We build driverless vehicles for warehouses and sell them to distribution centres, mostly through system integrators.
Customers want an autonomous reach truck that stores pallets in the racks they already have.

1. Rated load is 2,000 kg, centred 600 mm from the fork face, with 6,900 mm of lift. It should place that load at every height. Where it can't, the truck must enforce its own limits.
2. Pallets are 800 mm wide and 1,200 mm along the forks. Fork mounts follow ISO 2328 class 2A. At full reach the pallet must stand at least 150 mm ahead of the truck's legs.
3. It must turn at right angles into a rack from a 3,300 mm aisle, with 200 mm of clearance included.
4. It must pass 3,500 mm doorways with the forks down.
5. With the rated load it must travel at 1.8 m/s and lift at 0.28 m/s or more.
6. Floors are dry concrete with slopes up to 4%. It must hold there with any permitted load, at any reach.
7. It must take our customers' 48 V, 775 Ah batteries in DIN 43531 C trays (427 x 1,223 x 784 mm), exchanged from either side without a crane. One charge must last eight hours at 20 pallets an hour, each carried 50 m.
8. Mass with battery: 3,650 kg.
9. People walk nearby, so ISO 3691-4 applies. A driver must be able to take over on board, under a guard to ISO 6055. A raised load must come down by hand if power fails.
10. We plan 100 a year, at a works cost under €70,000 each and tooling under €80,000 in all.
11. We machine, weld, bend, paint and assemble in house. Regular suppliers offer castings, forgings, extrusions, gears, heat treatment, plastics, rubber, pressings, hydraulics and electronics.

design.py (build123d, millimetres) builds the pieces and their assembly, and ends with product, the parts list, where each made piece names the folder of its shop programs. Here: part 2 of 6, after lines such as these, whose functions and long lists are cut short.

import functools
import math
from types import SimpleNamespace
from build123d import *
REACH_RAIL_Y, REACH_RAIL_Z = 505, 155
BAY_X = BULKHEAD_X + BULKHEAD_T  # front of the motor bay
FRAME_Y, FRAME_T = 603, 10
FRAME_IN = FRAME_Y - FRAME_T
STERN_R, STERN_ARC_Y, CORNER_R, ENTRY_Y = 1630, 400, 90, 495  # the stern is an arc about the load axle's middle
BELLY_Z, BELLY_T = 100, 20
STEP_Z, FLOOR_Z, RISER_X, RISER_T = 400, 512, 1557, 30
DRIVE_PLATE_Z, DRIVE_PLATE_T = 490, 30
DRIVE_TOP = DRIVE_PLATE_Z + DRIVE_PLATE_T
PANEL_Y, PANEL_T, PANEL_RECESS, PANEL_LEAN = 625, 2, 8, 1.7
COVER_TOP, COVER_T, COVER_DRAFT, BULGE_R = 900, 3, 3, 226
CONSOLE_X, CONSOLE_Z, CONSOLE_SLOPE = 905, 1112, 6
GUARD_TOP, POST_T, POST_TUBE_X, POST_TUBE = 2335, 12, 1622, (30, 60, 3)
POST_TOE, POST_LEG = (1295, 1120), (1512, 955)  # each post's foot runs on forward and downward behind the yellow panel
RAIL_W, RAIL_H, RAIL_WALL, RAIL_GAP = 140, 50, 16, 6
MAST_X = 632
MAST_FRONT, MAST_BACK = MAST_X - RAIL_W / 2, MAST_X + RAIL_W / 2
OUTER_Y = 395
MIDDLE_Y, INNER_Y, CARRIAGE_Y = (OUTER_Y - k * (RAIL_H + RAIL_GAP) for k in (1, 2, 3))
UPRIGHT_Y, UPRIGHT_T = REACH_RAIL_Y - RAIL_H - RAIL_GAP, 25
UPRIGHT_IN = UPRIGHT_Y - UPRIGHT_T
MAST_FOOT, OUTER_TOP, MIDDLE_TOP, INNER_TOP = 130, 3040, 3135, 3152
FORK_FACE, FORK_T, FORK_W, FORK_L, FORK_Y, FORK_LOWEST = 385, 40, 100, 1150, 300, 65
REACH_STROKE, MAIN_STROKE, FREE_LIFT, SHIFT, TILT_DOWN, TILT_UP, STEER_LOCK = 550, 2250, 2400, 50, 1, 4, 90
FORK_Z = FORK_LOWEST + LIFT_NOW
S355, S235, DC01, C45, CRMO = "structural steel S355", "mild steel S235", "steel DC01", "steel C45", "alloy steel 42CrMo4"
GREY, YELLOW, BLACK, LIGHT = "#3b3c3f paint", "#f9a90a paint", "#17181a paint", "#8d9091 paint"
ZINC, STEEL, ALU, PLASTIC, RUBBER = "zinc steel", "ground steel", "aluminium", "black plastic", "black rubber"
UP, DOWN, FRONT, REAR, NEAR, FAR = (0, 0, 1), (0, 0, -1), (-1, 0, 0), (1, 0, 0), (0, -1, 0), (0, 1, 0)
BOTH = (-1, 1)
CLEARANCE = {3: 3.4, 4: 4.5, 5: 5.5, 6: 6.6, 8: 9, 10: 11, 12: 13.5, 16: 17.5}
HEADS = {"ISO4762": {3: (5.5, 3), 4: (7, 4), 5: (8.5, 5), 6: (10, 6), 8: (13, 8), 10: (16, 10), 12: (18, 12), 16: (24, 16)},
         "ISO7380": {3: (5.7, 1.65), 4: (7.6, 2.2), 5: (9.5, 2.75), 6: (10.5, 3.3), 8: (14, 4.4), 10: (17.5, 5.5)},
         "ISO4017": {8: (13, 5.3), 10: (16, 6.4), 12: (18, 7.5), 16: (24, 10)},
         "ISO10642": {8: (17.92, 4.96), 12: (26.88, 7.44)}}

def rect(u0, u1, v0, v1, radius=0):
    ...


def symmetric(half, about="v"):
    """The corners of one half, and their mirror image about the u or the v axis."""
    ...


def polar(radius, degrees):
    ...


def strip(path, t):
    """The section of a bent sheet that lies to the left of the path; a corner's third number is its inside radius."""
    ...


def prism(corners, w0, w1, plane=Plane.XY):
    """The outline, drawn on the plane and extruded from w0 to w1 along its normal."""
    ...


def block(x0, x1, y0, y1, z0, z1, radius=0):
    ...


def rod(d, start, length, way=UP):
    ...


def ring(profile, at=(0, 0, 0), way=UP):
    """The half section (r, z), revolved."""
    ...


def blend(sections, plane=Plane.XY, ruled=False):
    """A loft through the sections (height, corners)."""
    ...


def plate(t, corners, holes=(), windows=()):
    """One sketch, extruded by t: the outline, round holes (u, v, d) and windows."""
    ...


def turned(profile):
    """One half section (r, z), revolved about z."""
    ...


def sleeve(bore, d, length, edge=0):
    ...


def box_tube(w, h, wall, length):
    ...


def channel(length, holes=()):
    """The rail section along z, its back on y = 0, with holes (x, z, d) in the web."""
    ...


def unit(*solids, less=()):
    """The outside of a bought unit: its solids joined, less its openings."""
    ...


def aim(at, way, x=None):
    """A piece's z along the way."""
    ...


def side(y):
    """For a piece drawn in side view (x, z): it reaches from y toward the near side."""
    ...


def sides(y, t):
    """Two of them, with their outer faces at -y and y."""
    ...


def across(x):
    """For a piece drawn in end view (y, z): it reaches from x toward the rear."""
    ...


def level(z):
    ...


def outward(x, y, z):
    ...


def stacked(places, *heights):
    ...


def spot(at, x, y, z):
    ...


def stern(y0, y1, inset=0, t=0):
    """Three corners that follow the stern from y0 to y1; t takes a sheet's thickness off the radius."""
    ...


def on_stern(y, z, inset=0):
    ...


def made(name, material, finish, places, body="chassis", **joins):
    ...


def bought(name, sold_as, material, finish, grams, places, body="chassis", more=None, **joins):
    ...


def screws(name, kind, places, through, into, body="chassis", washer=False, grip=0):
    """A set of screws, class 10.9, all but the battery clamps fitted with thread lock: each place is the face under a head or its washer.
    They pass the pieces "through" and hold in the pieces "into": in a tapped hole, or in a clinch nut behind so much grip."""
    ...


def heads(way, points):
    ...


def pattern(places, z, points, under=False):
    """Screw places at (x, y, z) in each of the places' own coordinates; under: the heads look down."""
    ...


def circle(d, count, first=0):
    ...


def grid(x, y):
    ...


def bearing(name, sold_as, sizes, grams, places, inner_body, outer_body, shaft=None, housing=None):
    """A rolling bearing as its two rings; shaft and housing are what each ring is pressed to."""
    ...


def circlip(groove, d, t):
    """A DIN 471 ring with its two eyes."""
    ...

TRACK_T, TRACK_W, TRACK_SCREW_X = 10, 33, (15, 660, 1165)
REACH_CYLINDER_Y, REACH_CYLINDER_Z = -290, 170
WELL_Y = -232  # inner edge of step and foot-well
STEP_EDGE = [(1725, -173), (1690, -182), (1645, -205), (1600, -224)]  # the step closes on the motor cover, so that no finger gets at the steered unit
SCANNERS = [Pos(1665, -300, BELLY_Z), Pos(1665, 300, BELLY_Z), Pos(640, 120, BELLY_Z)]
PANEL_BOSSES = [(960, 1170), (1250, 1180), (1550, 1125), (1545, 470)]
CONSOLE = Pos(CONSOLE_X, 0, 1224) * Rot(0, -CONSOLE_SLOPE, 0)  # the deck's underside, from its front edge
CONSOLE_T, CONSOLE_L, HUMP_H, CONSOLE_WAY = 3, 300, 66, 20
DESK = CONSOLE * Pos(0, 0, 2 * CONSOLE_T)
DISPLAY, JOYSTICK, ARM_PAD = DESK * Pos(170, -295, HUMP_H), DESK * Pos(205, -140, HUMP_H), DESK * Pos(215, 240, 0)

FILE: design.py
HUMP_WALL, HUMP_VEE = aim((285, -215, CONSOLE_T), (HUMP_H, 0, 23), (-23, 0, HUMP_H)), (22, 58, 5)  # x up its rear wall; the sunk V's tip, half angle and depth
SCREEN_T, SCREEN_Y = 5, (-330, 390)
BATTERY_PLUG, PLUG_BOSS = aim((CONSOLE_X, -260, 1150), FRONT, UP), (0, 50, 43)  # outside the box, where a hand pulls it
DASH_WAY, TRUCK_KEY = aim((BAY_X, -555, 1200), FRONT), aim((BAY_X, -400, 1200), REAR)
BOX_WAYS = [(16, DASH_WAY), (22.5, TRUCK_KEY * level(-CONSOLE_T)), (PLUG_BOSS[2] + 1, BATTERY_PLUG * Pos(*PLUG_BOSS[:2], -CONSOLE_T))]  # for dash lead, key and battery socket


@made("Console box", S235, GREY, side(FRAME_IN), weld="Side frame")
def make_console_box():
    slope = math.tan(math.radians(CONSOLE_SLOPE))
    path = [(CONSOLE_X, 1224), (CONSOLE_X, CONSOLE_Z, 4), (BAY_X, CONSOLE_Z, 4), (BAY_X, 1224 + (BAY_X - CONSOLE_T - CONSOLE_X) * slope)]
    with BuildPart() as part:
        add(prism(strip(path, CONSOLE_T), 0, 2 * FRAME_IN))
        for y in (-470, 470):  # vents in the front wall
            for k, half in enumerate((14, 24, 28, 24, 14)):
                w = FRAME_IN - y + 13 * (k - 2)
                add(prism(rect(1168 - half, 1168 + half, w - 3, w + 3, 2.5), CONSOLE_X - 1, CONSOLE_X + 5, Plane.YZ), mode=Mode.SUBTRACT)
        add(prism(rect(1128, 1224, FRAME_IN - 580, FRAME_IN - 520, 6), BAY_X - 5, BAY_X + 1, Plane.YZ), mode=Mode.SUBTRACT)  # loom way
        add([side(FRAME_IN).inverse() * at * rod(d, (0, 0, -1), CONSOLE_T + 2) for d, at in BOX_WAYS], mode=Mode.SUBTRACT)
    return part.part


@made("Console deck", S235, GREY, CONSOLE, weld="Side frame")
def make_console_deck():
    return plate(CONSOLE_T, rect(1, CONSOLE_L, -FRAME_IN, FRAME_IN), windows=[rect(30, CONSOLE_L - 30, -550, 550, 20)])


def console_form(inset, spare=0):
    """The console cover's top, or with an inset its underside, as a solid."""
    def vee(grow):
        tip, (slope, rise) = HUMP_VEE[0] - grow / math.sin(math.radians(HUMP_VEE[1])), (math.tan(math.radians(HUMP_VEE[1])), 75)
        return [(tip, 0), (rise, (tip - rise) * slope), (rise, (rise - tip) * slope)]

    top = CONSOLE_T - inset
    with BuildPart() as part:
        add(blend([(top, rect(40 + inset * 0.6, 285 - inset * 0.7, -450 + inset * 0.4, 40 - inset * 0.3, 60 - inset / 2)),
                   (top + HUMP_H, rect(80 + inset * 0.6, 262 - inset * 0.7, -385 + inset * 0.4, -65 - inset * 0.3, 45 - inset / 2))], ruled=True))
        fillet(part.edges().group_by(Axis.Z)[-1], 18 - inset)
        add(HUMP_WALL * blend([(-HUMP_VEE[2] - inset, vee(inset / 5)), (1 - inset, vee(inset / 5 + 15))], ruled=True), mode=Mode.SUBTRACT)
        add(block(1 - spare, CONSOLE_L + spare, -FRAME_IN + 1 - spare, FRAME_IN - 1 + spare, -20 * bool(inset), top))
    return part.part


@made("Console cover", "ABS", "#4b4d50 plastic", CONSOLE * level(CONSOLE_T))
def make_console_cover():
    with BuildPart() as part:
        add(console_form(0))
        add(console_form(CONSOLE_T, 10), mode=Mode.SUBTRACT)
        for at in (DISPLAY, JOYSTICK):  # cable holes
            add(rod(CONSOLE_WAY, spot(DESK.inverse() * at, 0, 0, -2), 8), mode=Mode.SUBTRACT)
    return part.part


@bought("Truck display", "truck display with keypad, CAN, 24 V 5 W", "ABS", PLASTIC, 450, DISPLAY)
def make_truck_display():
    keys = [block(x, x + 14, y, y + 14, 16, 19, 3) for x in (-55, -37, -19) for y in (-36, -17, 2, 21)]
    return unit(block(-68, 68, -55, 55, 0, 16, 12), *keys, less=[block(5, 58, -42, 42, 14, 16, 3)])


@bought("Joystick", "multi-function hydraulic joystick, CAN, 24 V 1 W", "PA6", PLASTIC, 600, JOYSTICK)
def make_joystick():
    grip = blend([(30, rect(-14, 14, -14, 14, 12)), (50, rect(-34, 20, -22, 22, 18)), (70, rect(-20, 30, -26, 26, 20)), (84, rect(0, 26, -14, 14, 11))])
    return unit(ring([(0, 0), (40, 0), (40, 14, 3), (28, 16), (30, 22), (20, 25), (21, 30), (12, 34), (0, 34)]), grip, rod(16, (-15, 0, 54), 28, FRONT))


@bought("Arm pad", "armrest pad 330 x 120, integral foam on a steel insert", "polyurethane", PLASTIC, 700, ARM_PAD)
def make_arm_pad():
    with BuildPart() as part:
        add(block(-60, 60, -165, 165, 0, 38, 35))
        fillet(part.edges().group_by(Axis.Z)[-1], 18)
    return part.part


@made("Mast screen", "acrylic", "clear", side(SCREEN_Y[1]))
def make_mast_screen():
    return plate(SCREEN_Y[1] - SCREEN_Y[0], strip([(CONSOLE_X, 1197), (CONSOLE_X, 1245, 40), (946, 1414)], SCREEN_T))


DASH_Z, DASH_T, DASH_STOP = 1340, 3, (1420, -555)


@made("Dash bracket", S235, GREY, Location())
def make_dash_bracket():
    with BuildPart() as part:
        add(prism(strip([(-510, DASH_Z), (-PANEL_Y - DASH_T, DASH_Z, 4), (-PANEL_Y - DASH_T, 1232)], DASH_T), 1296, 1485, Plane.YZ))
        add(prism([(1296, 1350), (1296, 1285), (1309, 1232, 6), (1456, 1232, 6), (1485, 1292), (1485, 1350)], 500, 640, Plane.XZ), mode=Mode.INTERSECT)
        add(rod(22.5, (*DASH_STOP, DASH_Z - 5), 8), mode=Mode.SUBTRACT)
    return part.part


screws("console cover", "ISO7380 M5x10", pattern(DESK, 0, [(x, y) for x in (15, CONSOLE_L - 15) for y in (-570, 55, 570)]), "Console cover", "Console deck",
       washer=True, grip=2 * CONSOLE_T)
screws("console controls", "ISO7380 M4x12", pattern([DISPLAY, JOYSTICK], -CONSOLE_T, [(0, -30), (0, 30)], True), "Console cover", "Truck display, Joystick", washer=True)
screws("console controls", "ISO7380 M6x16", pattern(ARM_PAD, -CONSOLE_T, [(0, -110), (0, 110)], True), "Console cover", "Arm pad", washer=True)
screws("mast screen", "ISO7380 M6x16", heads(FRONT, [(CONSOLE_X - SCREEN_T, y, 1211) for y in (-285, -75, 135, 345)]), "Mast screen", "Console box",
       washer=True, grip=SCREEN_T + CONSOLE_T)
screws("dash bracket", "ISO7380 M6x20", heads(NEAR, [(x, -PANEL_Y - DASH_T, z) for x, z in ((1320, 1251), (1340, 1246), (1426, 1247), (1446, 1254))]),
       "Dash bracket, Side panel near", "Side capping")

# ---------------------------------------------------------------- seat, steering arm and foot-well
SEAT_X, SEAT_HALF, SEAT_PLATE_T, PROP_D = 1435, 220, 8, 25
SEAT = Pos(SEAT_X, 0, COVER_TOP - COVER_T)
SEAT_UNIT = "suspension seat with presence switch"
ARM_Y, ARM_TUBE_D, ARM_WALL, ARM_BEND_R, ARM_FOOT_T = 485, 25, 3, 60, 10
ARM, ARM_PIVOT_Y, ARM_PIVOT_Z, ARM_FOLD, ARM_PIVOT_D, ARM_WASHER_T, ARM_SPRING_H, ARM_STOP_R = "steering arm", 450, 1180, 85, 12, 2, 1.7, 34
ARM_WAY = (1780, 1540, 22)  # where the lead's bore opens into the plug's room
ARM_FOOT_X, ARMREST_SCREWS = SEAT_X + SEAT_HALF, [(1795, 1515), (1795, 1615)]
ARM_PIVOT = Pos(0, ARM_PIVOT_Y, ARM_PIVOT_Z) * across(ARM_FOOT_X + ARM_FOOT_T)  # the arm stands parked; it folds forward under the driver's forearm
ARM_TUBE_X = ARM_FOOT_X + 2 * ARM_FOOT_T + ARM_WASHER_T + ARM_TUBE_D / 2
ARM_PATH = [(ARM_TUBE_X, 1235), (ARM_TUBE_X, 1345), (1780, 1470)]  # x and z of the tube's centre line


@made("Seat bracket", S355, GREY, side(405))
def make_seat_bracket():
    top = COVER_TOP - COVER_T
    return plate(505, strip([(1635, top), (BAY_X, top, 18), (BAY_X, top - 80)], SEAT_PLATE_T))


@made("Seat prop", S235, ZINC, Pos(1500, 185, DRIVE_TOP))
def make_seat_prop():
    return turned(rect(0, PROP_D / 2, 0, COVER_TOP - COVER_T - SEAT_PLATE_T - DRIVE_TOP))


@bought("Seat suspension", SEAT_UNIT, "steel", PLASTIC, 9000, SEAT)
def make_seat_suspension():
    folds = [block(-135 - 8 * (k % 2), 135 + 8 * (k % 2), -5 - 8 * (k % 2), 425 + 8 * (k % 2), 6 + 18 * k, 24 + 18 * k, 30) for k in range(7)]
    return unit(block(-180, 180, -20, 440, 0, 6, 20), *folds, rod(36, (135, 110, 78), 40, REAR), rod(44, (0, 0, 78), 50, NEAR))


@bought("Seat cushion", SEAT_UNIT, "polyurethane", "#232427 plastic", 3000, SEAT)
def make_seat_cushion():
    def section(grow, top):
        return [(-45 - grow, 132, 20), (400, 132, 10), (400, top - 12, 20), (150, top - 10, 300), (-50 - grow, top, 42)]

    rows = [(0, 18, 225), (80, 18, 228), (140, 15, 243), (185, 8, 254), (210, -4, 240), (SEAT_HALF, -22, 212)]  # x, nose, height
    return unit(blend([(s * x, section(grow, top)) for s, part in ((-1, rows[:0:-1]), (1, rows)) for x, grow, top in part], Plane.YZ))


@bought("Seat back", SEAT_UNIT, "polyurethane", "#232427 plastic", 5000, SEAT)
def make_seat_back():
    def section(half, wing, front, back):
        return symmetric([(half, back, 30), (half, wing, 14), (half - 40, wing, 14), (half - 95, front, 40)])

    rows = [(225, 205, 385, 402, 500), (310, 215, 305, 402, 512), (400, 215, 280, 408, 524), (490, 212, 335, 424, 536), (580, 200, 410, 444, 546),
            (670, 180, 438, 460, 552), (740, 158, 455, 472, 550), (768, 130, 478, 488, 536)]  # z, half width, y of bolsters, front and back
    hinges = [block(x, x + 30, 370, 520, 110, 400, 4) for x in (-SEAT_HALF, SEAT_HALF - 30)]
    pleats = [block(-105, 105, 380, floor, 300 + 30 * k, 308 + 30 * k) for k, floor in enumerate((407, 408, 410, 413, 417, 422, 428, 434))]
    return unit(blend([(z, section(*row)) for z, *row in rows]), *hinges, less=[block(-230, 230, 200, 400, 100, 256), *pleats])


@made("Arm foot", S355, BLACK, across(ARM_FOOT_X))
def make_arm_foot():
    return plate(ARM_FOOT_T, rect(ARM_PIVOT_Y - 65, ARM_PIVOT_Y + 28, ARM_PIVOT_Z - 48, 1290, 10))


@bought("Arm washer", "friction washer 12.5 x 48 x 2", "phenolic laminate", "#4a3a2c plastic", 5, ARM_PIVOT)
def make_arm_washer():
    return sleeve(ARM_PIVOT_D + 0.5, 48, ARM_WASHER_T)


@made("Arm hub", S355, BLACK, ARM_PIVOT * level(ARM_WASHER_T), ARM)
def make_arm_hub():
    def flank(turn, s):
        """One end of the gap in which the stop screw's head runs."""
        return [spot(Rot(0, 0, turn), s * HEADS["ISO4762"][8][0] / 2, -r, 0)[:2] for r in (25, 44)][::s]

    a, b = ARM_Y - ARM_PIVOT_Y - 20, ARM_Y - ARM_PIVOT_Y + 20
    corners = [*flank(-ARM_FOLD, -1), (*polar(28, 270 - ARM_FOLD / 2), 15), *flank(0, 1), (30, -34, 15), (30, 20, 15), (b, 60, 15), (b, 130, 8), (a, 130, 8), (a, 75, 15), (-20, 30, 10), (-44, 22, 5)]
    return plate(ARM_FOOT_T, corners, holes=[(0, 0, ARM_PIVOT_D)])


@bought("Arm spring", "disc spring 25 x 12.2 x 1.5, 2.05 high when free, fitted at 1.7 with 2500 N", "spring steel", "blackened steel", 4, ARM_PIVOT * level(ARM_WASHER_T + ARM_FOOT_T))
def make_arm_spring():
    return turned([(6.1, ARM_SPRING_H - 1.5), (12.5, 0), (12.5, 1.5), (6.1, ARM_SPRING_H)])


@made("Arm pivot", CRMO, "blackened steel", ARM_PIVOT)
def make_arm_pivot():
    r, length = ARM_PIVOT_D / 2 - 0.03, ARM_WASHER_T + ARM_FOOT_T + ARM_SPRING_H
    return turned([(4.2, 0), (r - 0.3, 0), (r, 0.3), (r, length), (10, length), (10, length + 3), (4.2, length + 3)])


@made("Arm tube", S355, BLACK, side(ARM_Y), ARM, weld="Arm hub")
def make_arm_tube():
    with BuildPart() as part:
        with BuildLine():
            FilletPolyline(*ARM_PATH, radius=ARM_BEND_R)
        with BuildSketch(Plane((*ARM_PATH[0], 0), z_dir=FAR)):
            Circle(ARM_TUBE_D / 2)
            Circle(ARM_TUBE_D / 2 - ARM_WALL, mode=Mode.SUBTRACT)
        sweep()
    return part.part


@made("Arm housing", "PA12", PLASTIC, side(ARM_Y), ARM, glue="Arm tube")
def make_arm_housing():
    way = (Vector(*ARM_PATH[1]) - Vector(*ARM_PATH[2])).normalized()
    with BuildPart() as part:
        add(prism([(1758, 1425, 14), (1795, 1440, 30), (1814, 1652, 22), (1758, 1652, 14)], -45, 45))
        fillet(part.edges().group_by(Axis.Z)[0] + part.edges().group_by(Axis.Z)[-1], 12)
        add(block(1750, 1794, 1535, 1595, -33, 33, 5), mode=Mode.SUBTRACT)  # room for the plug
        add([rod(11.5, (*at, 0), 30, REAR) for at in ARMREST_SCREWS], mode=Mode.SUBTRACT)
        add(rod(ARM_TUBE_D + 0.3, (*ARM_PATH[2], 0), 90, way), mode=Mode.SUBTRACT)
        start = Vector(*ARM_PATH[2]) + way * 6
        add(rod(12, start, 85, Vector(ARM_WAY) - start), mode=Mode.SUBTRACT)
    return part.part


@bought("Steering armrest", "armrest with mini steering wheel and two-channel encoder, 24 V 1 W", "polyurethane", "#26272b plastic", 2200, Pos(1725, ARM_Y, 1450), ARM)
def make_steering_armrest():
    with BuildPart() as part:
        add(prism([(-20, 15, 28), (75, 15, 28), (40, 215, 40), (-25, 235), (-30, 352, 26), (-95, 352, 26), (-60, 190, 200)], -33, 33, Plane.YZ))
        fillet(part.edges().group_by(Axis.X)[0], 18)
        add(ring([(0, 0), (14, 0), (14, 16), (48, 18, 5), (48, 34, 6), (0, 30)], (4, -34, 300), FAR))
        add(rod(22, (4, -6, 270), 32, FAR))
    return part.part


KEY_WAY = (BAY_X + 20, -335, 16)  # over the emergency lowering valve


@made("Floor ledge", S355, GREY, Pos(BAY_X, 0, FLOOR_Z - 12), weld="Bulkhead")
def make_floor_ledge():
    return plate(12, rect(0, 40, -570, WELL_Y), holes=[(KEY_WAY[0] - BAY_X, *KEY_WAY[1:])])


def floor_outline(rear):
    return [(BAY_X + 1, -FRAME_IN + 1), (rear, -FRAME_IN + 1), (rear, WELL_Y, 10), (1450, WELL_Y, 150), (1395, -180), (BAY_X + 1, -180)]


PEDALS = [Pos(x, y, FLOOR_Z + 6) for x, y in ((1285, -470), (1385, -470), (1495, -440))]


@made("Floor plate", S235, GREY, level(FLOOR_Z))
def make_floor_plate():
    return plate(6, floor_outline(RISER_X + 30), holes=[KEY_WAY, *((at.position.X, at.position.Y, 14) for at in PEDALS)])


@made("Step tread", "aluminium 5052-H32", ALU, level(STEP_Z))
def make_step_tread():
    x = RISER_X + RISER_T + 8  # clear of the step's weld
    return plate(3, [(x, -ENTRY_Y + 8), *stern(-ENTRY_Y + 8, -144, 2), *STEP_EDGE, (x, STEP_EDGE[-1][1] - 2)])

@bought("Pedal", "floor pedal with Hall sensor, 24 V", "PA6", PLASTIC, 500, PEDALS)
def make_pedal():
    ribs = [prism(rect(y, y + 6, 10, 41 - y * 0.42), -32, 32, Plane.YZ) for y in range(-45, 45, 18)]
    return unit(block(-38, 38, -80, 80, 0, 5, 8), prism([(-55, 5), (55, 5), (55, 14), (-55, 60, 5)], -35, 35, Plane.YZ), *ribs)


screws("seat bracket", "ISO4762 M10x20", heads(REAR, [(BAY_X + SEAT_PLATE_T, y, COVER_TOP - 63) for y in (105, 245, 380)]), "Seat bracket", "Bulkhead")
screws("seat bracket", "ISO10642 M8x25", heads(UP, [(1500, 185, COVER_TOP - COVER_T)]), "Seat bracket", "Seat prop")
screws("seat prop", "ISO7380 M8x40", heads(DOWN, [(1500, 185, DRIVE_PLATE_Z)]), "Drive plate", "Seat prop")
screws("seat", "ISO4017 M8x20", pattern(SEAT, 6, [(s * 163, y) for s in BOTH for y in (10, 340)]), "Seat suspension", "Seat bracket")
screws("arm foot", "ISO10642 M8x25", heads(REAR, [(ARM_FOOT_X + ARM_FOOT_T, ARM_PIVOT_Y - 45, z) for z in (1150, 1270)]), "Arm foot", "Seat back")
screws("arm stop", "ISO4762 M8x8", pattern(ARM_PIVOT, 0, [(0, -ARM_STOP_R)]), "", "Arm foot")
screws("arm pivot", "ISO7380 M8x40", pattern(ARM_PIVOT, ARM_WASHER_T + ARM_FOOT_T + ARM_SPRING_H + 3, [(0, 0)]), "Arm foot", "Seat back")
screws("armrest", "ISO4762 M6x50", heads(REAR, [(x, ARM_Y, z) for x, z in ARMREST_SCREWS]), "Arm housing", "Steering armrest", ARM)
screws("floor", "ISO7380 M6x16", heads(UP, [(x, y, FLOOR_Z + 6) for x in (BAY_X + 22, RISER_X + RISER_T / 2) for y in (-545, -270)]), "Floor plate", "Floor ledge, Riser")
screws("pedals", "ISO7380 M6x12", pattern(PEDALS, 5, [(0, -69), (0, 69)]), "Pedal", "Floor plate")
screws("step tread", "ISO7380 M6x12", heads(UP, [(x, y, STEP_Z + 3) for x in (1605, 1670) for y in (-460, -260)]), "Step tread", "Step plate")

# ---------------------------------------------------------------- overhead guard
POST_Y, POST_REAR, POST_FOOT = FRAME_Y + POST_T, POST_TUBE_X + 22, 1273
ROOF_T, ROOF_INSET, ROOF_LOW = 8, 32, 2245
ROOF_NOSE = [(1076, GUARD_TOP), (1125, 2268)]
NOSE_WAY = (Vector(*ROOF_NOSE[1]) - Vector(*ROOF_NOSE[0])).normalized()
SLAT_PITCH, SLATS, CABINET_Y = 145, 6, 510  # the gaps stay under the 150 of ISO 6055
POST_SOLE = [(1491, POST_FOOT), (1491, 1226, 4), (POST_TOE[0], 1226, 10), (*POST_TOE, 10), (POST_LEG[0], POST_TOE[1], 40), (*POST_LEG, 10),
             (1590, POST_LEG[1], 10), (1590, POST_FOOT, 6), (POST_REAR, POST_FOOT)]
POST_BOLTS = [(1330, 1173), (1400, 1173), (1550, 1190), (1550, 1060), (1550, 990)]  # they hold over twice the moment at which the post bends
POST_BOSS_HOLE = (*PANEL_BOSSES[2], 30)
ROOF_IN = FRAME_Y - ROOF_T
POST_TUBE_Y = FRAME_Y - POST_TUBE[1] / 2
LASER_X, LASER_Y, STAND_TOP, LASER_POST = 1372, 505, 2445, (80, 80, 3)
BEACONS = [Pos(1386, s * 590, GUARD_TOP + 5) * Rot(0, 0, 90 - 90 * s) for s in BOTH]
AERIAL, BLUE_SPOT = Pos(1386, 380, GUARD_TOP + 5), Pos(1690, 100, GUARD_TOP + 4)
LASER_WAY, SPOT_WAY = (LASER_X, LASER_Y - 22, 24), (1640, BLUE_SPOT.position.Y, 14)  # holes for their leads


@made("Guard post near", S355, GREY, side(-FRAME_Y))
def make_guard_post_near():
    edge = [*POST_SOLE, (POST_REAR, GUARD_TOP - 3), (1358, GUARD_TOP - 3, 8), (1515, 1850, 1500), (1512, 1440, 1500)]
    windows = [[(1486, 2168, 10), (1580, 2193, 20), (1621, 2182, 8), (1621, 1779, 8), (1568, 1779, 8), (1540, 1960, 1200)],
               [(1572, 1722, 8), (1621, 1722, 8), (1621, 1428, 8), (1596, 1434, 8), (1592, 1580, 800)]]
    return plate(POST_T, edge, holes=[POST_BOSS_HOLE], windows=windows)


@made("Guard post far", S355, GREY, side(POST_Y))
def make_guard_post_far():
    edge = [*POST_SOLE, (POST_REAR, GUARD_TOP - 3), (1350, GUARD_TOP - 3, 8), (1430, 1800, 2500), (1412, 1290, 10), (1491, 1290)]
    return plate(POST_T, edge, holes=[POST_BOSS_HOLE], windows=[rect(1565, 1621, 1779, 2185, 8), rect(1590, 1621, 1540, 1722, 8)])


@made("Post tube", S355, GREY, [Pos(POST_TUBE_X + POST_TUBE[0] / 2, s * POST_TUBE_Y, POST_FOOT) for s in BOTH], weld="Guard post near, Guard post far")
def make_post_tube():
    return box_tube(*POST_TUBE, ROOF_LOW - POST_FOOT)


HANDLE_D, HANDLE_R, HANDLE_PATH = 16, 25, [(0, 0), (60, 0), (60, 400), (0, 400)]


@made("Grab handle", S235, GREY, Pos(0, -FRAME_Y + POST_TUBE[1], 1380) * across(POST_TUBE_X + POST_TUBE[0] / 2), weld="Post tube")
def make_grab_handle():
    with BuildPart() as part:
        with BuildLine():
            FilletPolyline(*HANDLE_PATH, radius=HANDLE_R)
        with BuildSketch(Plane.YZ):
            Circle(HANDLE_D / 2)
        sweep()
    return part.part


@made("Roof beam", S355, GREY, across(POST_TUBE_X - 12))
def make_roof_beam():
    return plate(12, rect(-ROOF_IN, ROOF_IN, ROOF_LOW, GUARD_TOP), holes=[(560, 2295, 44), (100, 2295, 20)])


@made("Roof side", S355, GREY, sides(FRAME_Y, ROOF_T), weld="Roof beam")
def make_roof_side():
    return plate(ROOF_T, [*ROOF_NOSE, (1385, 2232, 100), (POST_TUBE_X - 20, 2232), (POST_TUBE_X - 12, ROOF_LOW), (1634, ROOF_LOW), (1634, GUARD_TOP)])


@made("Roof nose", S355, GREY, Plane((ROOF_NOSE[0][0], 0, GUARD_TOP), (NOSE_WAY.X, 0, NOSE_WAY.Y), (-NOSE_WAY.Y, 0, NOSE_WAY.X)).location, weld="Roof side")
def make_roof_nose():
    return plate(ROOF_T, rect(6, 82, -ROOF_IN, ROOF_IN))


def slat_end(z):
    """Where a slat meets the back of the roof's nose."""
    return ROOF_NOSE[0][0] + ((z - GUARD_TOP) * NOSE_WAY.X - ROOF_T) / NOSE_WAY.Y, z


@made("Roof slat", S355, GREY, [side((k - (SLATS - 1) / 2) * SLAT_PITCH + ROOF_T / 2) for k in range(SLATS)], weld="Roof beam, Roof nose")
def make_roof_slat():
    return plate(ROOF_T, [slat_end(GUARD_TOP), slat_end(2278), (POST_TUBE_X - 12, 2278), (POST_TUBE_X - 12, GUARD_TOP)])


@made("Cabinet slat", S355, GREY, sides(CABINET_Y, ROOF_T), weld="Roof beam, Roof nose")
def make_cabinet_slat():
    return plate(ROOF_T, [slat_end(GUARD_TOP), slat_end(2262), (1102, 2262), (1102, 2203), (1400, 2203), (1450, 2278, 20), (POST_TUBE_X - 12, 2278), (POST_TUBE_X - 12, GUARD_TOP)],
                 holes=[(BEACONS[0].position.X, 2290, 16)])


@made("Roof bow", S355, GREY, level(ROOF_LOW), weld="Roof deck")
def make_roof_bow():
    return plate(GUARD_TOP - ROOF_LOW, strip(stern(-ROOF_IN + 1, ROOF_IN - 1, ROOF_INSET - 14, 6), 6))


@made("Roof deck", S355, GREY, level(GUARD_TOP), weld="Roof beam, Roof side")
def make_roof_deck():
    x = POST_TUBE_X - 22
    return plate(4, [(x, -FRAME_Y), *stern(-FRAME_Y, FRAME_Y, ROOF_INSET - 14), (x, FRAME_Y)], holes=[SPOT_WAY])


@made("Sign plate", "aluminium 5052-H32", LIGHT, level(2273))
def make_sign_plate():
    return plate(77, strip(stern(-146, 146, ROOF_INSET - 16, 2), 2))


@made("Lamp bridge", S355, GREY, level(GUARD_TOP), weld="Roof side, Cabinet slat")
def make_lamp_bridge():
    ways = [(at.position.X, at.position.Y * 0.975, 12) for at in BEACONS] + [LASER_WAY, (AERIAL.position.X, AERIAL.position.Y, 10)]
    return plate(5, rect(1322, 1436, -630, 630, 30), holes=ways)


@made("Laser post", S355, GREY, Pos(LASER_X, LASER_Y, GUARD_TOP + 5), weld="Lamp bridge")
def make_laser_post():
    return box_tube(*LASER_POST, STAND_TOP - GUARD_TOP - 5)


STAND = Pos(LASER_X, LASER_Y, STAND_TOP)
LEVELLERS, LEVELLER_H = [(-60, -75), (60, -75), (0, 80)], 36


@made("Laser table", S355, GREY, STAND, weld="Laser post")
def make_laser_table():
    return plate(6, rect(-80, 80, -95, 95, 15), holes=[(0, -15, 36)])


@made("Levelling pillar", "stainless steel 303", "stainless steel", pattern(STAND, 6, LEVELLERS))
def make_levelling_pillar():
    return turned([(3.3, 0), (7.5, 0), (8, 0.5), (8, LEVELLER_H - 0.5), (7.5, LEVELLER_H), (3.3, LEVELLER_H)])


@made("Laser plate", S355, GREY, STAND * level(6 + LEVELLER_H))
def make_laser_plate():
    return plate(6, rect(-80, 80, -95, 95, 15), holes=[(0, -15, 24)])


LASER, LASER_UNIT = STAND * level(12 + LEVELLER_H), "navigation laser scanner, 360 degrees, Ethernet, 24 V 36 W"


@bought("Laser body", LASER_UNIT, "aluminium", "#1c8fd6 paint", 1900, LASER)
def make_laser_body():
    return unit(block(-57, 57, -60, 60, 0, 84, 32), block(-55, 55, -58, 58, 84, 87, 30), block(-57, 57, -60, 60, 87, 132, 32))


@bought("Laser head", LASER_UNIT, "PC", PLASTIC, 500, LASER * level(132))
def make_laser_head():
    return turned([(0, 0), (57, 0), (57, 26, 8), (36, 32), (32, 80, 8), (0, 80)])


BEACON_UNIT = "LED beacon, amber, 24 V 5 W"


@bought("Beacon base", BEACON_UNIT, "ABS", PLASTIC, 90, BEACONS)
def make_beacon_base():
    return turned([(0, 0), (35, 0), (33, 20), (0, 20)])


@bought("Beacon lens", BEACON_UNIT, "PC", "#ff8a10 plastic", 110, stacked(BEACONS, 20))
def make_beacon_lens():
    return turned([(0, 0), (32, 0), (39, 24, 30), (35, 64, 28), (0, 64)])


SPOT_UNIT = "blue warning spot lamp, LED, 24 V 9 W"
SPOT_HEAD = Pos(0, 0, 62) * Rot(0, 115, 0)


@bought("Blue spot housing", SPOT_UNIT, "aluminium", BLACK, 550, BLUE_SPOT)
def make_blue_spot_housing():
    return unit(block(-22, 22, -35, 35, 0, 9, 5), block(-14, 6, -14, 14, 9, 40), SPOT_HEAD * ring([(0, -45), (36, -45, 20), (48, 0, 20), (48, 26), (0, 26)]))


@bought("Blue spot lens", SPOT_UNIT, "PC", "#1e78ff plastic", 50, BLUE_SPOT * SPOT_HEAD * level(26))
def make_blue_spot_lens():
    return turned([(0, 0), (41, 0), (24, 10, 40), (0, 10)])


@bought("Aerial", "WLAN aerial, 2.4 and 5 GHz", "ABS", "#9a9c9e plastic", 120, AERIAL)
def make_aerial():
    return turned([(0, 0), (24, 0), (24, 19, 3), (9, 24), (7, 150), (4, 155), (4, 215, 3), (0, 215)])


REAR_CAMERA = Pos(1705, 0, GUARD_TOP)


@bought("Rear camera", "ball camera on a pendant foot, Ethernet, 24 V 3 W", "aluminium", BLACK, 300, REAR_CAMERA)
def make_rear_camera():
    stem = ring([(0, 0), (26, 0), (26, -14), (12, -18), (12, -98), (26, -98, 12), (26, -150, 22), (0, -150)])
    return unit(stem, rod(20, (0, 0, -120), 30, REAR))


SOUNDER = aim((1510, -FRAME_Y, 1748), FAR)


@bought("Sounder", "warning sounder, 24 V 4 W", "ABS", "#2a2c33 plastic", 350, SOUNDER)
def make_sounder():
    return unit(block(-48, 52, -50, 50, 0, 55, 8), less=[ring(rect(r, r + 5, 52, 55)) for r in (8, 19, 30)])


POSTS = "Guard post near, Guard post far"
screws("guard feet", "ISO7380 M10x25", [at for x, z in ((1520, 1340), (1514, 1297), (1600, 1340), (1600, 1297)) for at in outward(x, POST_Y, z)], POSTS, "Side frame", washer=True)
screws("guard plugs", "ISO7380 M6x12", heads(NEAR, [(x, FRAME_Y, z) for x, z in ((1500, 1900), (1555, 1900), (1578, 1590))]), "", "Guard post far")  # they close the threads for a head rest
screws("guard soles", "ISO4017 M16x25", [at * Rot(180, 0, 0) for x, z in POST_BOLTS for at in outward(x, FRAME_IN, z)], "Side frame", POSTS)
screws("guard roof", "ISO7380 M8x20", [at for x, z in ((1388, 2311), (1402, 2270), (1590, 2311), (1590, 2270)) for at in outward(x, POST_Y, z)], POSTS, "Roof side")
screws("sign", "ISO7380 M5x10", [on_stern(s * 130, 2300, ROOF_INSET - 16) for s in BOTH], "Sign plate", "Roof bow")
screws("laser", "ISO7380 M6x16", pattern(LASER, -6, grid(35, 35), True), "Laser plate", "Laser body")
screws("laser plate", "ISO4762 M6x50", pattern(LASER, 0, LEVELLERS), "Laser plate", "Laser table")
screws("beacons", "ISO7380 M4x16", pattern(BEACONS, -5, [(-22, -6), (22, -6)], True), "Lamp bridge", "Beacon base")
screws("aerial", "ISO7380 M4x16", pattern(AERIAL, -5, [(-16, 0), (16, 0)], True), "Lamp bridge", "Aerial")
screws("blue spot", "ISO7380 M8x12", pattern(BLUE_SPOT, -4, [(-8, -25), (-8, 25)], True), "Roof deck", "Blue spot housing")
screws("rear camera", "ISO7380 M4x12", pattern(REAR_CAMERA, 4, [(0, -18), (0, 18)]), "Roof deck", "Rear camera")
screws("sounder", "ISO7380 M5x20", pattern(SOUNDER, -POST_T, [(15, -20), (15, 20)], True), "Guard post near", "Sounder")

# ---------------------------------------------------------------- automation cabinet under the roof
CABINET_T, CABINET_END_T, CABINET_Z, CABINET_TOP = 2, 3, 2047, 2197
CABINET_PATH = [(1130, CABINET_TOP), (1102, CABINET_TOP, 2), (1102, CABINET_Z, 2), (1498, CABINET_Z, 2), (1555, CABINET_TOP, 2), (1520, CABINET_TOP)]
CABINET_IN = CABINET_Y - CABINET_END_T
LID_WAYS = [(1386, -455, 20), (1372, 455, 40), (AERIAL.position.X, AERIAL.position.Y, 20), (1480, 455, 40), (1480, BLUE_SPOT.position.Y, 20)]
FACE_WAY = (Vector(*CABINET_PATH[4][:2]) - Vector(*CABINET_PATH[3][:2])).normalized()
FASCIA = aim((1498 + 80 * FACE_WAY.X, -232, CABINET_Z + 80 * FACE_WAY.Y), (FACE_WAY.Y, 0, -FACE_WAY.X), FAR)  # x across the truck, z out of the sloping face
FASCIA_T, FASCIA_HOLES = 2, [(-100, 10, 22.5), (122, 10, 22.5), (0, 0, 22.5)]
KEY_SWITCH, STOP_BUTTONS = FASCIA * Pos(*FASCIA_HOLES[0][:2], FASCIA_T), [FASCIA * Pos(*FASCIA_HOLES[1][:2], FASCIA_T), Pos(*DASH_STOP, DASH_Z)]
PANEL_THREAD = {"threads": [{"male": True, "d": 22, "pitch": 1.5, "from": [0, 0, -1], "to": [0, 0, -18]}]}


@made("Cabinet shell", DC01, GREY, side(CABINET_IN))
def make_cabinet_shell():
    with BuildPart() as part:
        add(prism(strip(CABINET_PATH, CABINET_T), 0, 2 * CABINET_IN))
        for x, y, d in FASCIA_HOLES:
            add(side(CABINET_IN).inverse() * FASCIA * rod(d, (x, y, -4), 6), mode=Mode.SUBTRACT)
    return part.part


@made("Cabinet end", DC01, GREY, sides(CABINET_Y, CABINET_END_T), weld="Cabinet shell")
def make_cabinet_end():
    return plate(CABINET_END_T, [(x, z, 4) for x, z, _ in CABINET_PATH[1:5]])


@made("Cabinet lid", DC01, GREY, level(CABINET_TOP))
def make_cabinet_lid():
    vents = [rect(1180, 1280, y, y + 6, 2.5) for y in range(-300, -100, 20)]
    return plate(CABINET_T, rect(1104, 1550, -CABINET_IN, CABINET_IN, 4), holes=LID_WAYS, windows=vents)


@made("Cabinet hanger", S235, GREY, sides(CABINET_Y + 3, 3))
def make_cabinet_hanger():
    return plate(3, rect(1185, 1380, 2136, 2236, 5))


@made("Fascia", "aluminium 5052-H32", LIGHT, FASCIA)
def make_fascia():
    return plate(FASCIA_T, rect(-165, 165, -62, 62, 6), holes=FASCIA_HOLES)


@bought("Operator panel", "operator display 4.3 inch, 24 V 4 W", "ABS", PLASTIC, 300, FASCIA * level(FASCIA_T))
def make_operator_panel():
    return unit(block(-58, 58, -38, 38, 0, 14, 5), less=[block(-48, 48, -28, 28, 13, 14)])


@bought("Key switch", "panel key switch 22 mm, two positions, 1 NO + 1 NC", "PA6", PLASTIC, 80, [KEY_SWITCH, TRUCK_KEY], more=PANEL_THREAD)
def make_key_switch():
    return unit(ring([(0, -45), (10, -45), (10, -18), (11, -18), (11, 0), (15, 0), (14, 12), (0, 12)]), block(-1, 1, -11, 11, 12, 38))


@bought("Stop button", "emergency stop button 22 mm, 40 mm head, twist release, 2 NC", "PA6", "red plastic", 70, STOP_BUTTONS, more=PANEL_THREAD)
def make_stop_button():
    return turned([(0, -45), (10, -45), (10, -18), (11, -18), (11, 0), (15, 0), (15, 11), (11, 11), (11, 20), (20, 20), (20, 36, 8), (0, 39)])


@bought("Panel nut", "mounting nut M22 x 1.5 for panel switches", "PA6", PLASTIC, 3, stacked([KEY_SWITCH, STOP_BUTTONS[0]], -FASCIA_T - CABINET_T - 8) + stacked(STOP_BUTTONS[1:], -DASH_T - 8)
        + stacked([TRUCK_KEY], -CONSOLE_T - 8), more={"threads": [{"male": False, "d": 22, "pitch": 1.5, "from": [0, 0, 0], "to": [0, 0, 8]}]})
def make_panel_nut():
    return plate(8, circle(31, 8), holes=[(0, 0, 22)])


screws("fascia", "ISO7380 M4x12", pattern(FASCIA, -CABINET_T, grid(50, 30), True), "Cabinet shell, Fascia", "Operator panel")
screws("cabinet lid", "ISO7380 M4x12", heads(UP, [(x, y, CABINET_TOP + CABINET_T) for x in (1119, 1532) for y in (-425, -85, 85, 425)]), "Cabinet lid", "Cabinet shell",
       grip=2 * CABINET_T)
screws("cabinet hangers", "ISO7380 M6x12", [at for x in (1212, 1350) for z in (2151, 2167) for at in outward(x, CABINET_Y + 3, z)], "Cabinet hanger", "Cabinet end",
       grip=3 + CABINET_END_T)
screws("cabinet", "ISO7380 M8x12", [at for x in (1220, 1320) for at in outward(x, CABINET_Y + 3, 2219)], "Cabinet hanger", "Cabinet slat")


# ---------------------------------------------------------------- rollers, clevises and short cylinders
REACH, MIDDLE, INNER, CARRIAGE, TILT, FORKS, CROSSHEAD = "reach carriage", "middle frame", "inner frame", "fork carriage", "tilt frame", "shift frame", "crosshead"
ROLLER, STUB_SPIGOT, STUB_COLLAR, STUB_END, PLUG_D, PLUG_SEAT, PLUG_SHIM = (45, 107.6, 25), 24, 8, 37, 25, 25, 1
REACH_ROLLER_X, MIDDLE_ROLLER_Z, INNER_ROLLER_Z, CARRIAGE_ROLLER_Z = (610, 1125), (70, 570), (70, 650), (125, 585)
REACH_ROLLER, REACH_ROLLER_Z = (ROLLER[0], ROLLER[1] - TRACK_T, ROLLER[2]), REACH_RAIL_Z + TRACK_T / 2
ROLLER_SETS = {REACH: [at for x in REACH_ROLLER_X for at in outward(x, UPRIGHT_Y, REACH_ROLLER_Z)],
               MIDDLE: [at for z in MIDDLE_ROLLER_Z for at in outward(MAST_X, MIDDLE_Y, MAST_FOOT + z)],
               INNER: [at for z in INNER_ROLLER_Z for at in outward(MAST_X, INNER_Y, MAST_FOOT + z)],
               CARRIAGE: [at for z in CARRIAGE_ROLLER_Z for at in outward(MAST_X, CARRIAGE_Y, FORK_Z + z)]}
STUBS, STUB_BODIES = [at for places in ROLLER_SETS.values() for at in places], [body for body, places in ROLLER_SETS.items() for _ in places]
ROLLER_BODIES = [f"roller {k + 1}" for k in range(len(STUBS))]


@made("Roller stub", S355, "oiled steel", STUBS, STUB_BODIES, weld="Upright, Middle rail, Inner rail, Carriage side")
def make_roller_stub():
    r, s, groove = ROLLER[0] / 2, STUB_SPIGOT / 2 - 0.1, STUB_COLLAR + ROLLER[2]
    return turned([(0, -RAIL_WALL), (s - 1, -RAIL_WALL), (s, 1 - RAIL_WALL), (s, 0), (29, 0), (29, STUB_COLLAR), (r, STUB_COLLAR), (r, groove), (21.25, groove),
                   (21.25, groove + 1.85), (r, groove + 1.85), (r, STUB_END - 0.6), (r - 0.6, STUB_END), (PLUG_D / 2, STUB_END), (PLUG_D / 2, PLUG_SEAT), (0, PLUG_SEAT)])


@bought("Plug shim", "shim ring DIN 988 17 x 24 x 1, chosen to set the side play", "steel", STEEL, 2, stacked(STUBS, PLUG_SEAT), STUB_BODIES)
def make_plug_shim():
    return sleeve(17, 24, PLUG_SHIM)


@made("Wear plug", "acetal (POM)", "white plastic", stacked(STUBS, PLUG_SEAT + PLUG_SHIM), STUB_BODIES, press="Roller stub")
def make_wear_plug():
    r, length = PLUG_D / 2 + 0.04, RAIL_GAP + RAIL_H - RAIL_WALL - PLUG_SEAT - PLUG_SHIM - 0.2  # the next rail's web shuts it in
    return turned([(0, 0), (r - 1, 0), (r, 1), (r, length - 1), (r - 1, length), (0, length)])


ON_REACH = len(ROLLER_SETS[REACH])
bearing("Reach roller", "mast roller bearing, sealed", REACH_ROLLER, 1050, stacked(STUBS[:ON_REACH], STUB_COLLAR), REACH, ROLLER_BODIES[:ON_REACH])
bearing("Roller", "mast roller bearing, sealed", ROLLER, 1300, stacked(STUBS[ON_REACH:], STUB_COLLAR), STUB_BODIES[ON_REACH:], ROLLER_BODIES[ON_REACH:])


@bought("Circlip 45", "shaft circlip DIN 471 45 x 1.75", "spring steel", "blackened steel", 8, stacked(STUBS, STUB_COLLAR + ROLLER[2] + 0.05), STUB_BODIES, {"flexible": True})
def make_circlip_45():
    return circlip(42.5, 52, 1.75)


LUG_REACH, LUG_R, LUG_T, EYE_W, PIN_D = 45, 25, 15, 25, 20
CLEVIS_HALF = EYE_W / 2 + 0.5 + LUG_T
BEAM_X, BEAM_T = 722, 20
BAR_X, BAR_T, BAR_H, BAR_L, BAR_LOW, BAR_SPAN, LIP, LIP_ANGLE = FORK_FACE + FORK_T, 25, 100, 800, 36, 407, 16, 20  # ISO 2328 class 2A
TILT_X, TILT_T, TILT_Z, TILT_WINDOW_Y = BAR_X + BAR_T + 5, 25, (90, 389), 215  # heights on the carriage count from the fork blades' top
PIVOT_X, PIVOT_Z = TILT_X + TILT_T + LUG_REACH, 340
TILT_RAM_X, TILT_RAM_Y, TILT_RAM_Z, SHIFT_RAM_X, SHIFT_RAM_Z, SHIFT_RAM_L = 668, 160, 140, 457, 220, 260
SHIFT_RAM_Y = LUG_REACH - TILT_WINDOW_Y
CARRIAGE_IN = CARRIAGE_Y - EYE_W
LIFTED = level(FORK_Z)
REACH_RAM = aim((RISER_X - LUG_REACH, REACH_CYLINDER_Y, REACH_CYLINDER_Z), FAR, FRONT)
TILT_RAMS = [aim((TILT_RAM_X, s * TILT_RAM_Y, FORK_Z + TILT_RAM_Z), FAR, FRONT) for s in BOTH]
SHIFT_RAM = aim((SHIFT_RAM_X, SHIFT_RAM_Y, FORK_Z + SHIFT_RAM_Z), UP, FAR)
# A clevis: z along its pin, toward the pin's head; x from the lugs' feet to the pin.
CLEVIS_SETS = [("chassis", REACH_RAM), (REACH, aim((BEAM_X + BEAM_T + LUG_REACH, REACH_CYLINDER_Y, REACH_CYLINDER_Z), NEAR, REAR)),
               *((CARRIAGE, aim(at.position, (0, -s, 0), UP)) for s, at in zip(BOTH, TILT_RAMS)),
               *((TILT, aim((PIVOT_X, s * TILT_RAM_Y, FORK_Z + TILT_RAM_Z), (0, -s, 0), REAR)) for s in BOTH),
               *((TILT, at) for at in outward(PIVOT_X, CARRIAGE_Y - EYE_W / 2, FORK_Z + PIVOT_Z)),
               (TILT, SHIFT_RAM), (FORKS, SHIFT_RAM * Pos(SHIFT_RAM_L, 0, 0) * Rot(0, 0, 180))]
CLEVIS_BODIES, CLEVISES = map(list, zip(*CLEVIS_SETS))
LUG_PAIRS, LUG_FACES = CLEVIS_SETS[:2] + CLEVIS_SETS[4:8], (-CLEVIS_HALF, CLEVIS_HALF - LUG_T)
STILE_REACH, STILE_HEEL, PLATE_HEEL = 30, 42, 60  # the sideshift's lugs hook round the edge of stile and tilt plate, and are welded along its back
TILT_ANCHOR_T, TILT_PIN_DEPTH, CARRIAGE_REAR = 45, 60, MAST_BACK - 4


@made("Lug", S355, GREY, stacked([at for _, at in LUG_PAIRS], *LUG_FACES), [body for body, _ in LUG_PAIRS for _ in BOTH], weld="Riser, Reach beam, Tilt plate")
def make_lug():
    return plate(LUG_T, symmetric([(-LUG_REACH, LUG_R), (LUG_R, LUG_R, LUG_R - 1)], "u"), holes=[(0, 0, PIN_D)])


@made("Shift barrel lug", S355, GREY, stacked([SHIFT_RAM], *LUG_FACES), TILT, weld="Tilt plate")
def make_shift_barrel_lug():
    back, end = SHIFT_RAM_X - TILT_X - TILT_T, -LUG_REACH - PLATE_HEEL
    corners = [(LUG_R, LUG_R, LUG_R - 1), (-15, LUG_R, 20), (-LUG_REACH, back + TILT_T - 7), (-LUG_REACH, back), (end, back), (end, back - 15, 5), (-30, back - 25, 40), (LUG_R, -LUG_R, 20)]
    return plate(LUG_T, corners, holes=[(0, 0, PIN_D)])


@made("Shift rod lug", S355, GREY, stacked(CLEVISES[-1:], *LUG_FACES), FORKS, weld="Shift stile")
def make_shift_rod_lug():
    back, end = BAR_X + BAR_T - SHIFT_RAM_X, -STILE_REACH - STILE_HEEL
    corners = [(LUG_R, LUG_R, LUG_R - 1), (-STILE_REACH, LUG_R, 40), (end, back + 15, 5), (end, back), (-STILE_REACH, back), (-STILE_REACH, -LUG_R), (LUG_R, -LUG_R, LUG_R - 1)]
    return plate(LUG_T, corners, holes=[(0, 0, PIN_D)])


@made("Tilt anchor", S355, GREY, [aim(at.position, (s, 0, 0), (0, s, 0)) * level(-TILT_ANCHOR_T / 2) for s, at in zip(BOTH, TILT_RAMS)], CARRIAGE, weld="Carriage side, Tilt shelf")
def make_tilt_anchor():
    """A solid clevis, welded all round into the corner of shelf and side; x points outward along the pin."""
    wall, gap, r = CARRIAGE_IN - TILT_RAM_Y, CLEVIS_HALF - LUG_T, PIN_D / 2
    with BuildPart() as part:
        add(plate(TILT_ANCHOR_T, [(-CLEVIS_HALF, -LUG_REACH), (wall, -LUG_REACH, 15), (wall, 55), (gap, 55, 10), (gap, -24, 4), (-gap, -24, 4), (-gap, LUG_R), (-CLEVIS_HALF, LUG_R)]))
        add(ring([(0, 0), (r, 0), (r, TILT_PIN_DEPTH), (0, TILT_PIN_DEPTH + 0.6 * r)], (-CLEVIS_HALF, 0, TILT_ANCHOR_T / 2), REAR), mode=Mode.SUBTRACT)
    return part.part


@made("Clevis pin", CRMO, "blackened steel", CLEVISES, CLEVIS_BODIES)
def make_clevis_pin():
    r, h = PIN_D / 2 - 0.04, CLEVIS_HALF
    return turned([(0, -h - 1), (r - 1, -h - 1), (r, -h), (r, h), (20.5, h), (20.5, h + 3), (19.5, h + 4), (0, h + 4)])


for number, (owner, at) in enumerate(CLEVIS_SETS):
    screws(f"pin {number + 1}", "ISO7380 M5x10", pattern(at, CLEVIS_HALF + 4, [(-15.5, 0)]), "Clevis pin", "Lug, Shift barrel lug, Shift rod lug, Tilt anchor", owner)


def cylinder_barrel(bore, rod_d, stroke, gland):
    """A welded cylinder's barrel: the rear pin along z at the origin, the rod along +x."""
    neck, r = LUG_R + 2, bore / 2 + 5
    end = neck + 12 + 20 + stroke + gland
    tube = ring([(0, neck), (r, neck, 3), (r, end, 2), (rod_d / 2 + 0.03, end), (rod_d / 2 + 0.03, end - gland), (bore / 2, end - gland), (bore / 2, neck + 12), (0, neck + 12)], way=REAR)
    ports = [rod(18, (x, r - 3, 0), 10, FAR) for x in (neck + 16, end - gland - 4)]
    return unit(tube, *ports, cylinder_eye(0, 1))


def cylinder_eye(x, way):
    return prism([(x - way * 20, -20, 16), (x + way * (LUG_R + 2), -14), (x + way * (LUG_R + 2), 14), (x - way * 20, 20, 16)][::way], -EYE_W / 2, EYE_W / 2) - rod(PIN_D, (x, 0, -20), 40)


def cylinder_rod(bore, rod_d, out, length):
    """The rod with its piston, run out so far; length is from pin to pin."""
    start = LUG_R + 2 + 12 + out
    return unit(rod(bore - 0.06, (start, 0, 0), 20, REAR), rod(rod_d, (start, 0, 0), length - LUG_R - 2 - start, REAR), cylinder_eye(length, -1))


REACH_BORE, REACH_ROD_D = 45, 32  # the rod is stout against buckling, should the mast be blocked at full reach
REACH_PORT_Z = REACH_CYLINDER_Z + REACH_BORE / 2 + 12
REACH_UNIT = f"hydraulic cylinder {REACH_BORE}/{REACH_ROD_D} x {REACH_STROKE}, eye ends for 20 mm pins, 210 bar"
TILT_UNIT = "hydraulic cylinder 63/35 x 18 with holding valve, eye ends for 20 mm pins, 210 bar"
SHIFT_UNIT = "hydraulic cylinder 50/22 x 100, eye ends for 20 mm pins, 210 bar"
TILT_BARRELS, TILT_RODS, TILT_STROKE, TILT_OUT = ["near tilt barrel", "far tilt barrel"], ["near tilt rod", "far tilt rod"], 18, 3.7
REACH_RAM_L = RISER_X - BEAM_X - BEAM_T - 2 * LUG_REACH
# Each cylinder hangs between two pins: the bodies in a row, its place and length, and how far its rod runs in and out.
CYLINDERS = [(("chassis", "reach barrel", "reach rod", REACH), REACH_RAM, REACH_RAM_L, (0, REACH_STROKE)),
             ((TILT, "shift barrel", "shift rod", FORKS), SHIFT_RAM, SHIFT_RAM_L, (-SHIFT, SHIFT)),
             *(((CARRIAGE, *pair, TILT), at, TILT_RAM_X - PIVOT_X, (-TILT_OUT, TILT_STROKE - TILT_OUT)) for *pair, at in zip(TILT_BARRELS, TILT_RODS, TILT_RAMS))]


@bought("Reach barrel", REACH_UNIT, "steel", BLACK, 4950, REACH_RAM, "reach barrel")
def make_reach_barrel():
    return cylinder_barrel(REACH_BORE, REACH_ROD_D, REACH_STROKE, 65)


@bought("Reach rod", REACH_UNIT, "steel, hard chromed", "chrome", 4650, REACH_RAM, "reach rod")
def make_reach_rod():
    return cylinder_rod(REACH_BORE, REACH_ROD_D, 0, REACH_RAM_L)


@bought("Tilt barrel", TILT_UNIT, "steel", BLACK, 1600, TILT_RAMS, TILT_BARRELS)
def make_tilt_barrel():
    return cylinder_barrel(63, 35, TILT_STROKE, 32)


@bought("Tilt rod", TILT_UNIT, "steel, hard chromed", "chrome", 1100, TILT_RAMS, TILT_RODS)
def make_tilt_rod():
    return cylinder_rod(63, 35, TILT_OUT, TILT_RAM_X - PIVOT_X)


@bought("Shift barrel", SHIFT_UNIT, "steel", BLACK, 1800, SHIFT_RAM * Rot(180, 0, 0), "shift barrel")
def make_shift_barrel():
    return cylinder_barrel(50, 22, 2 * SHIFT, 22)

@bought("Shift rod", SHIFT_UNIT, "steel, hard chromed", "chrome", 1050, SHIFT_RAM, "shift rod")
def make_shift_rod():
    return cylinder_rod(50, 22, SHIFT, SHIFT_RAM_L)


# ---------------------------------------------------------------- reach carriage
TRUNNION_X, TRUNNION_Z, TRUNNION_D, CAP_HALF, FOOT_BOLT_Z, TAIL_X, TAIL_TOP, BASE_T = 648, 1025, 50, 62, 420, 1180, 250, 12
STATION_AT, STATION_GLAND = (638, 910), (0, 56, 26)


@made("Upright", S355, GREY, sides(UPRIGHT_Y, UPRIGHT_T), REACH)
def make_upright():
    a, b = TRUNNION_X - CAP_HALF, TRUNNION_X + CAP_HALF
    corners = [(504, BELLY_Z, 10), (TAIL_X, BELLY_Z), (TAIL_X, TAIL_TOP), (748, TAIL_TOP, 30), (748, 958, 6), (b, 958), (b, TRUNNION_Z), (a, TRUNNION_Z), (a, 940), (504, 305, 100)]
    return plate(UPRIGHT_T, corners, holes=[(TRUNNION_X, TRUNNION_Z, TRUNNION_D), *((x, REACH_ROLLER_Z, STUB_SPIGOT) for x in REACH_ROLLER_X)])


@made("Trunnion cap", S355, GREY, outward(TRUNNION_X, UPRIGHT_IN, TRUNNION_Z)[:1] + [aim((TRUNNION_X, UPRIGHT_Y, TRUNNION_Z), NEAR)], REACH)
def make_trunnion_cap():
    return plate(UPRIGHT_T, symmetric([(CAP_HALF, 0), (CAP_HALF, 44, 4)]), holes=[(0, 0, TRUNNION_D)])


@made("Reach base", S355, GREY, level(BELLY_Z), REACH, weld="Upright")
def make_reach_base():
    return plate(BASE_T, rect(570, TAIL_X, -UPRIGHT_IN, UPRIGHT_IN), holes=[(790, 120, 20)])


@made("Reach beam", S355, GREY, across(BEAM_X), REACH, weld="Upright, Reach base")
def make_reach_beam():
    return plate(BEAM_T, rect(-UPRIGHT_IN, UPRIGHT_IN, BELLY_Z + BASE_T, TAIL_TOP))


@made("Reach tail", S355, GREY, across(TAIL_X - BEAM_T), REACH, weld="Upright, Reach base")
def make_reach_tail():
    return plate(BEAM_T, rect(-235, UPRIGHT_IN, BELLY_Z + BASE_T, TAIL_TOP))


STOP_STATIONS = [at * Rot(0, 0, turn) for at, turn in zip(outward(STATION_AT[0], UPRIGHT_Y, STATION_AT[1]), (0, 180))]
STATION_UNIT = "emergency stop station 76 x 76, 40 mm head, 2 NC, with cable gland"


@bought("Stop station", STATION_UNIT, "ABS", "#f2b705 plastic", 130, STOP_STATIONS, REACH)
def make_stop_station():
    return unit(block(-38, 38, -38, 38, 0, 53, 7), rod(30, (0, 0, 53), 11), rod(18, STATION_GLAND, 20, NEAR), less=[rod(9, (s * 29, s * 29, 6), 50) for s in BOTH])


@bought("Stop station head", STATION_UNIT, "PA6", "red plastic", 15, stacked(STOP_STATIONS, 64), REACH)
def make_stop_station_head():
    return turned([(0, 0), (11, 0), (11, 9), (20, 9), (20, 25, 8), (0, 28)])


screws("trunnion caps", "ISO4017 M12x70", heads(UP, [(TRUNNION_X + a, b, TRUNNION_Z + 44) for a, b in grid(43, UPRIGHT_Y - UPRIGHT_T / 2)]), "Trunnion cap", "Upright", REACH)
screws("mast foot", "ISO4762 M16x45", outward(MAST_X, UPRIGHT_Y, FOOT_BOLT_Z), "Upright", "Foot boss", REACH)
screws("stop stations", "ISO7380 M4x16", pattern(STOP_STATIONS, 6, [(s * 29, s * 29) for s in BOTH]), "Stop station", "Upright", REACH)
screws("front scanner", "ISO7380 M5x20", pattern(SCANNERS[2], BASE_T, [(0, -35), (0, 35)]), "Reach base", "Safety scanner", REACH)

# ---------------------------------------------------------------- outer mast frame
HEAD_T, HEAD_Z, HEAD_REAR, DUCT, DUCT_Z, TIE_T, MAST_SHIM = 20, 2836, 847, (40, 40, 3), (330, 2805), 10, 2
TIE_X, DUCT_SCREW_PITCH = MAST_BACK + DUCT[0], 142
RAM_X, RAM_Y, RAM_FOOT, RAM_TOP, RAM_HEAD_D = 517, 385, 665, 3072, 80
CHAIN_R, CHAIN_Y, CHAIN_T = 48, 200, 14  # the chain's middle on its sheave
SHEAVE_X, SHEAVE_Z = MAST_BACK + 25 + CHAIN_R, 3072


def rails(y):
    return [Pos(MAST_X, -y, MAST_FOOT), Pos(MAST_X, y, MAST_FOOT) * Rot(0, 0, 180)]


@made("Outer rail", S355, GREY, rails(OUTER_Y), REACH)
def make_outer_rail():
    return channel(OUTER_TOP - MAST_FOOT)


DUCTS = [Pos(MAST_BACK + DUCT[0] / 2, s * (OUTER_Y - 4 - DUCT[1] / 2), 0) for s in BOTH]


@made("Mast duct", S355, GREY, stacked(DUCTS, DUCT_Z[0]), REACH, weld="Outer rail")
def make_mast_duct():
    return box_tube(*DUCT, DUCT_Z[1] - DUCT_Z[0])


@bought("Duct bush", "open rubber edge bush for 40 x 40 x 3 tube, ribbed", "rubber EPDM", RUBBER, 5,
        stacked(DUCTS, DUCT_Z[0]) + [at * Rot(180, 0, 0) for at in stacked(DUCTS, DUCT_Z[1])], REACH, press="Mast duct")
def make_duct_bush():
    a, b = DUCT[0] / 2 - 0.5, DUCT[0] / 2 - DUCT[2] + 0.3
    return unit(block(-a, a, -a, a, -2, 0, 6), block(-b, b, -b, b, 0, 12, 3.3), less=[block(-15, 15, -15, 15, -2, 12, 2)])


@made("Tie bar", S355, GREY, [level(z) * across(TIE_X) for z in (440, 1152, 2252)], REACH, weld="Mast duct")
def make_tie_bar():
    return plate(TIE_T, rect(4 - OUTER_Y, OUTER_Y - 4, 0, 60, 4))


@made("Head plate", S355, GREY, sides(OUTER_Y + HEAD_T, HEAD_T), REACH, weld="Outer rail")
def make_head_plate():
    corners = [(566, 2852, 4), (690, 2866, 300), (800, 2829, 150), (853, 2829, 26), (853, 3032, 44), (752, 3047, 300), (642, 3045), (642, 3128, 6), (566, 3128, 6)]
    return plate(HEAD_T, corners, holes=[(821, 2999, 28)])


@made("Head beam", S355, GREY, across(HEAD_REAR - 12), REACH, weld="Head plate")
def make_head_beam():
    return plate(12, rect(-OUTER_Y, OUTER_Y, HEAD_Z, 2952))


@made("Head shelf", S355, GREY, level(HEAD_Z), REACH, weld="Head plate, Head beam")
def make_head_shelf():
    return plate(20, rect(TIE_X + 6, HEAD_REAR - 12, -OUTER_Y, OUTER_Y), holes=[(SHEAVE_X + CHAIN_R, s * CHAIN_Y, CLEARANCE[12]) for s in BOTH])


@made("Mast pad", S355, GREY, [at for z in (1295, 1975, 2665) for at in outward(MAST_X, OUTER_Y, z)], REACH, weld="Outer rail")
def make_mast_pad():
    return plate(8, rect(-31, 31, -23, 23, 3), holes=[(x, y, 8) for x, y in grid(14, 9)])


@made("Trunnion", S355, GREY, outward(TRUNNION_X, OUTER_Y, TRUNNION_Z), REACH, weld="Outer rail")
def make_trunnion():
    r, shoulder, end = TRUNNION_D / 2 - 0.15, UPRIGHT_IN - OUTER_Y - 1, UPRIGHT_Y - OUTER_Y + 3
    return turned([(6, 0), (40, 0), (40, shoulder - 1), (39, shoulder), (r, shoulder), (r, end - 2), (r - 2, end), (6, end)])


@made("Foot boss", S355, GREY, outward(MAST_X, OUTER_Y, FOOT_BOLT_Z), REACH, weld="Outer rail")
def make_foot_boss():
    length = UPRIGHT_IN - OUTER_Y - MAST_SHIM
    return turned([(0, 0), (30, 0), (30, length - 2), (28, length), (0, length)])


@bought("Mast shim", "shim washer 17 x 50 x 2, chosen to fill the gap", "steel", ZINC, 27, outward(MAST_X, UPRIGHT_IN - MAST_SHIM, FOOT_BOLT_Z), REACH)
def make_mast_shim():
    return sleeve(17, 50, MAST_SHIM)
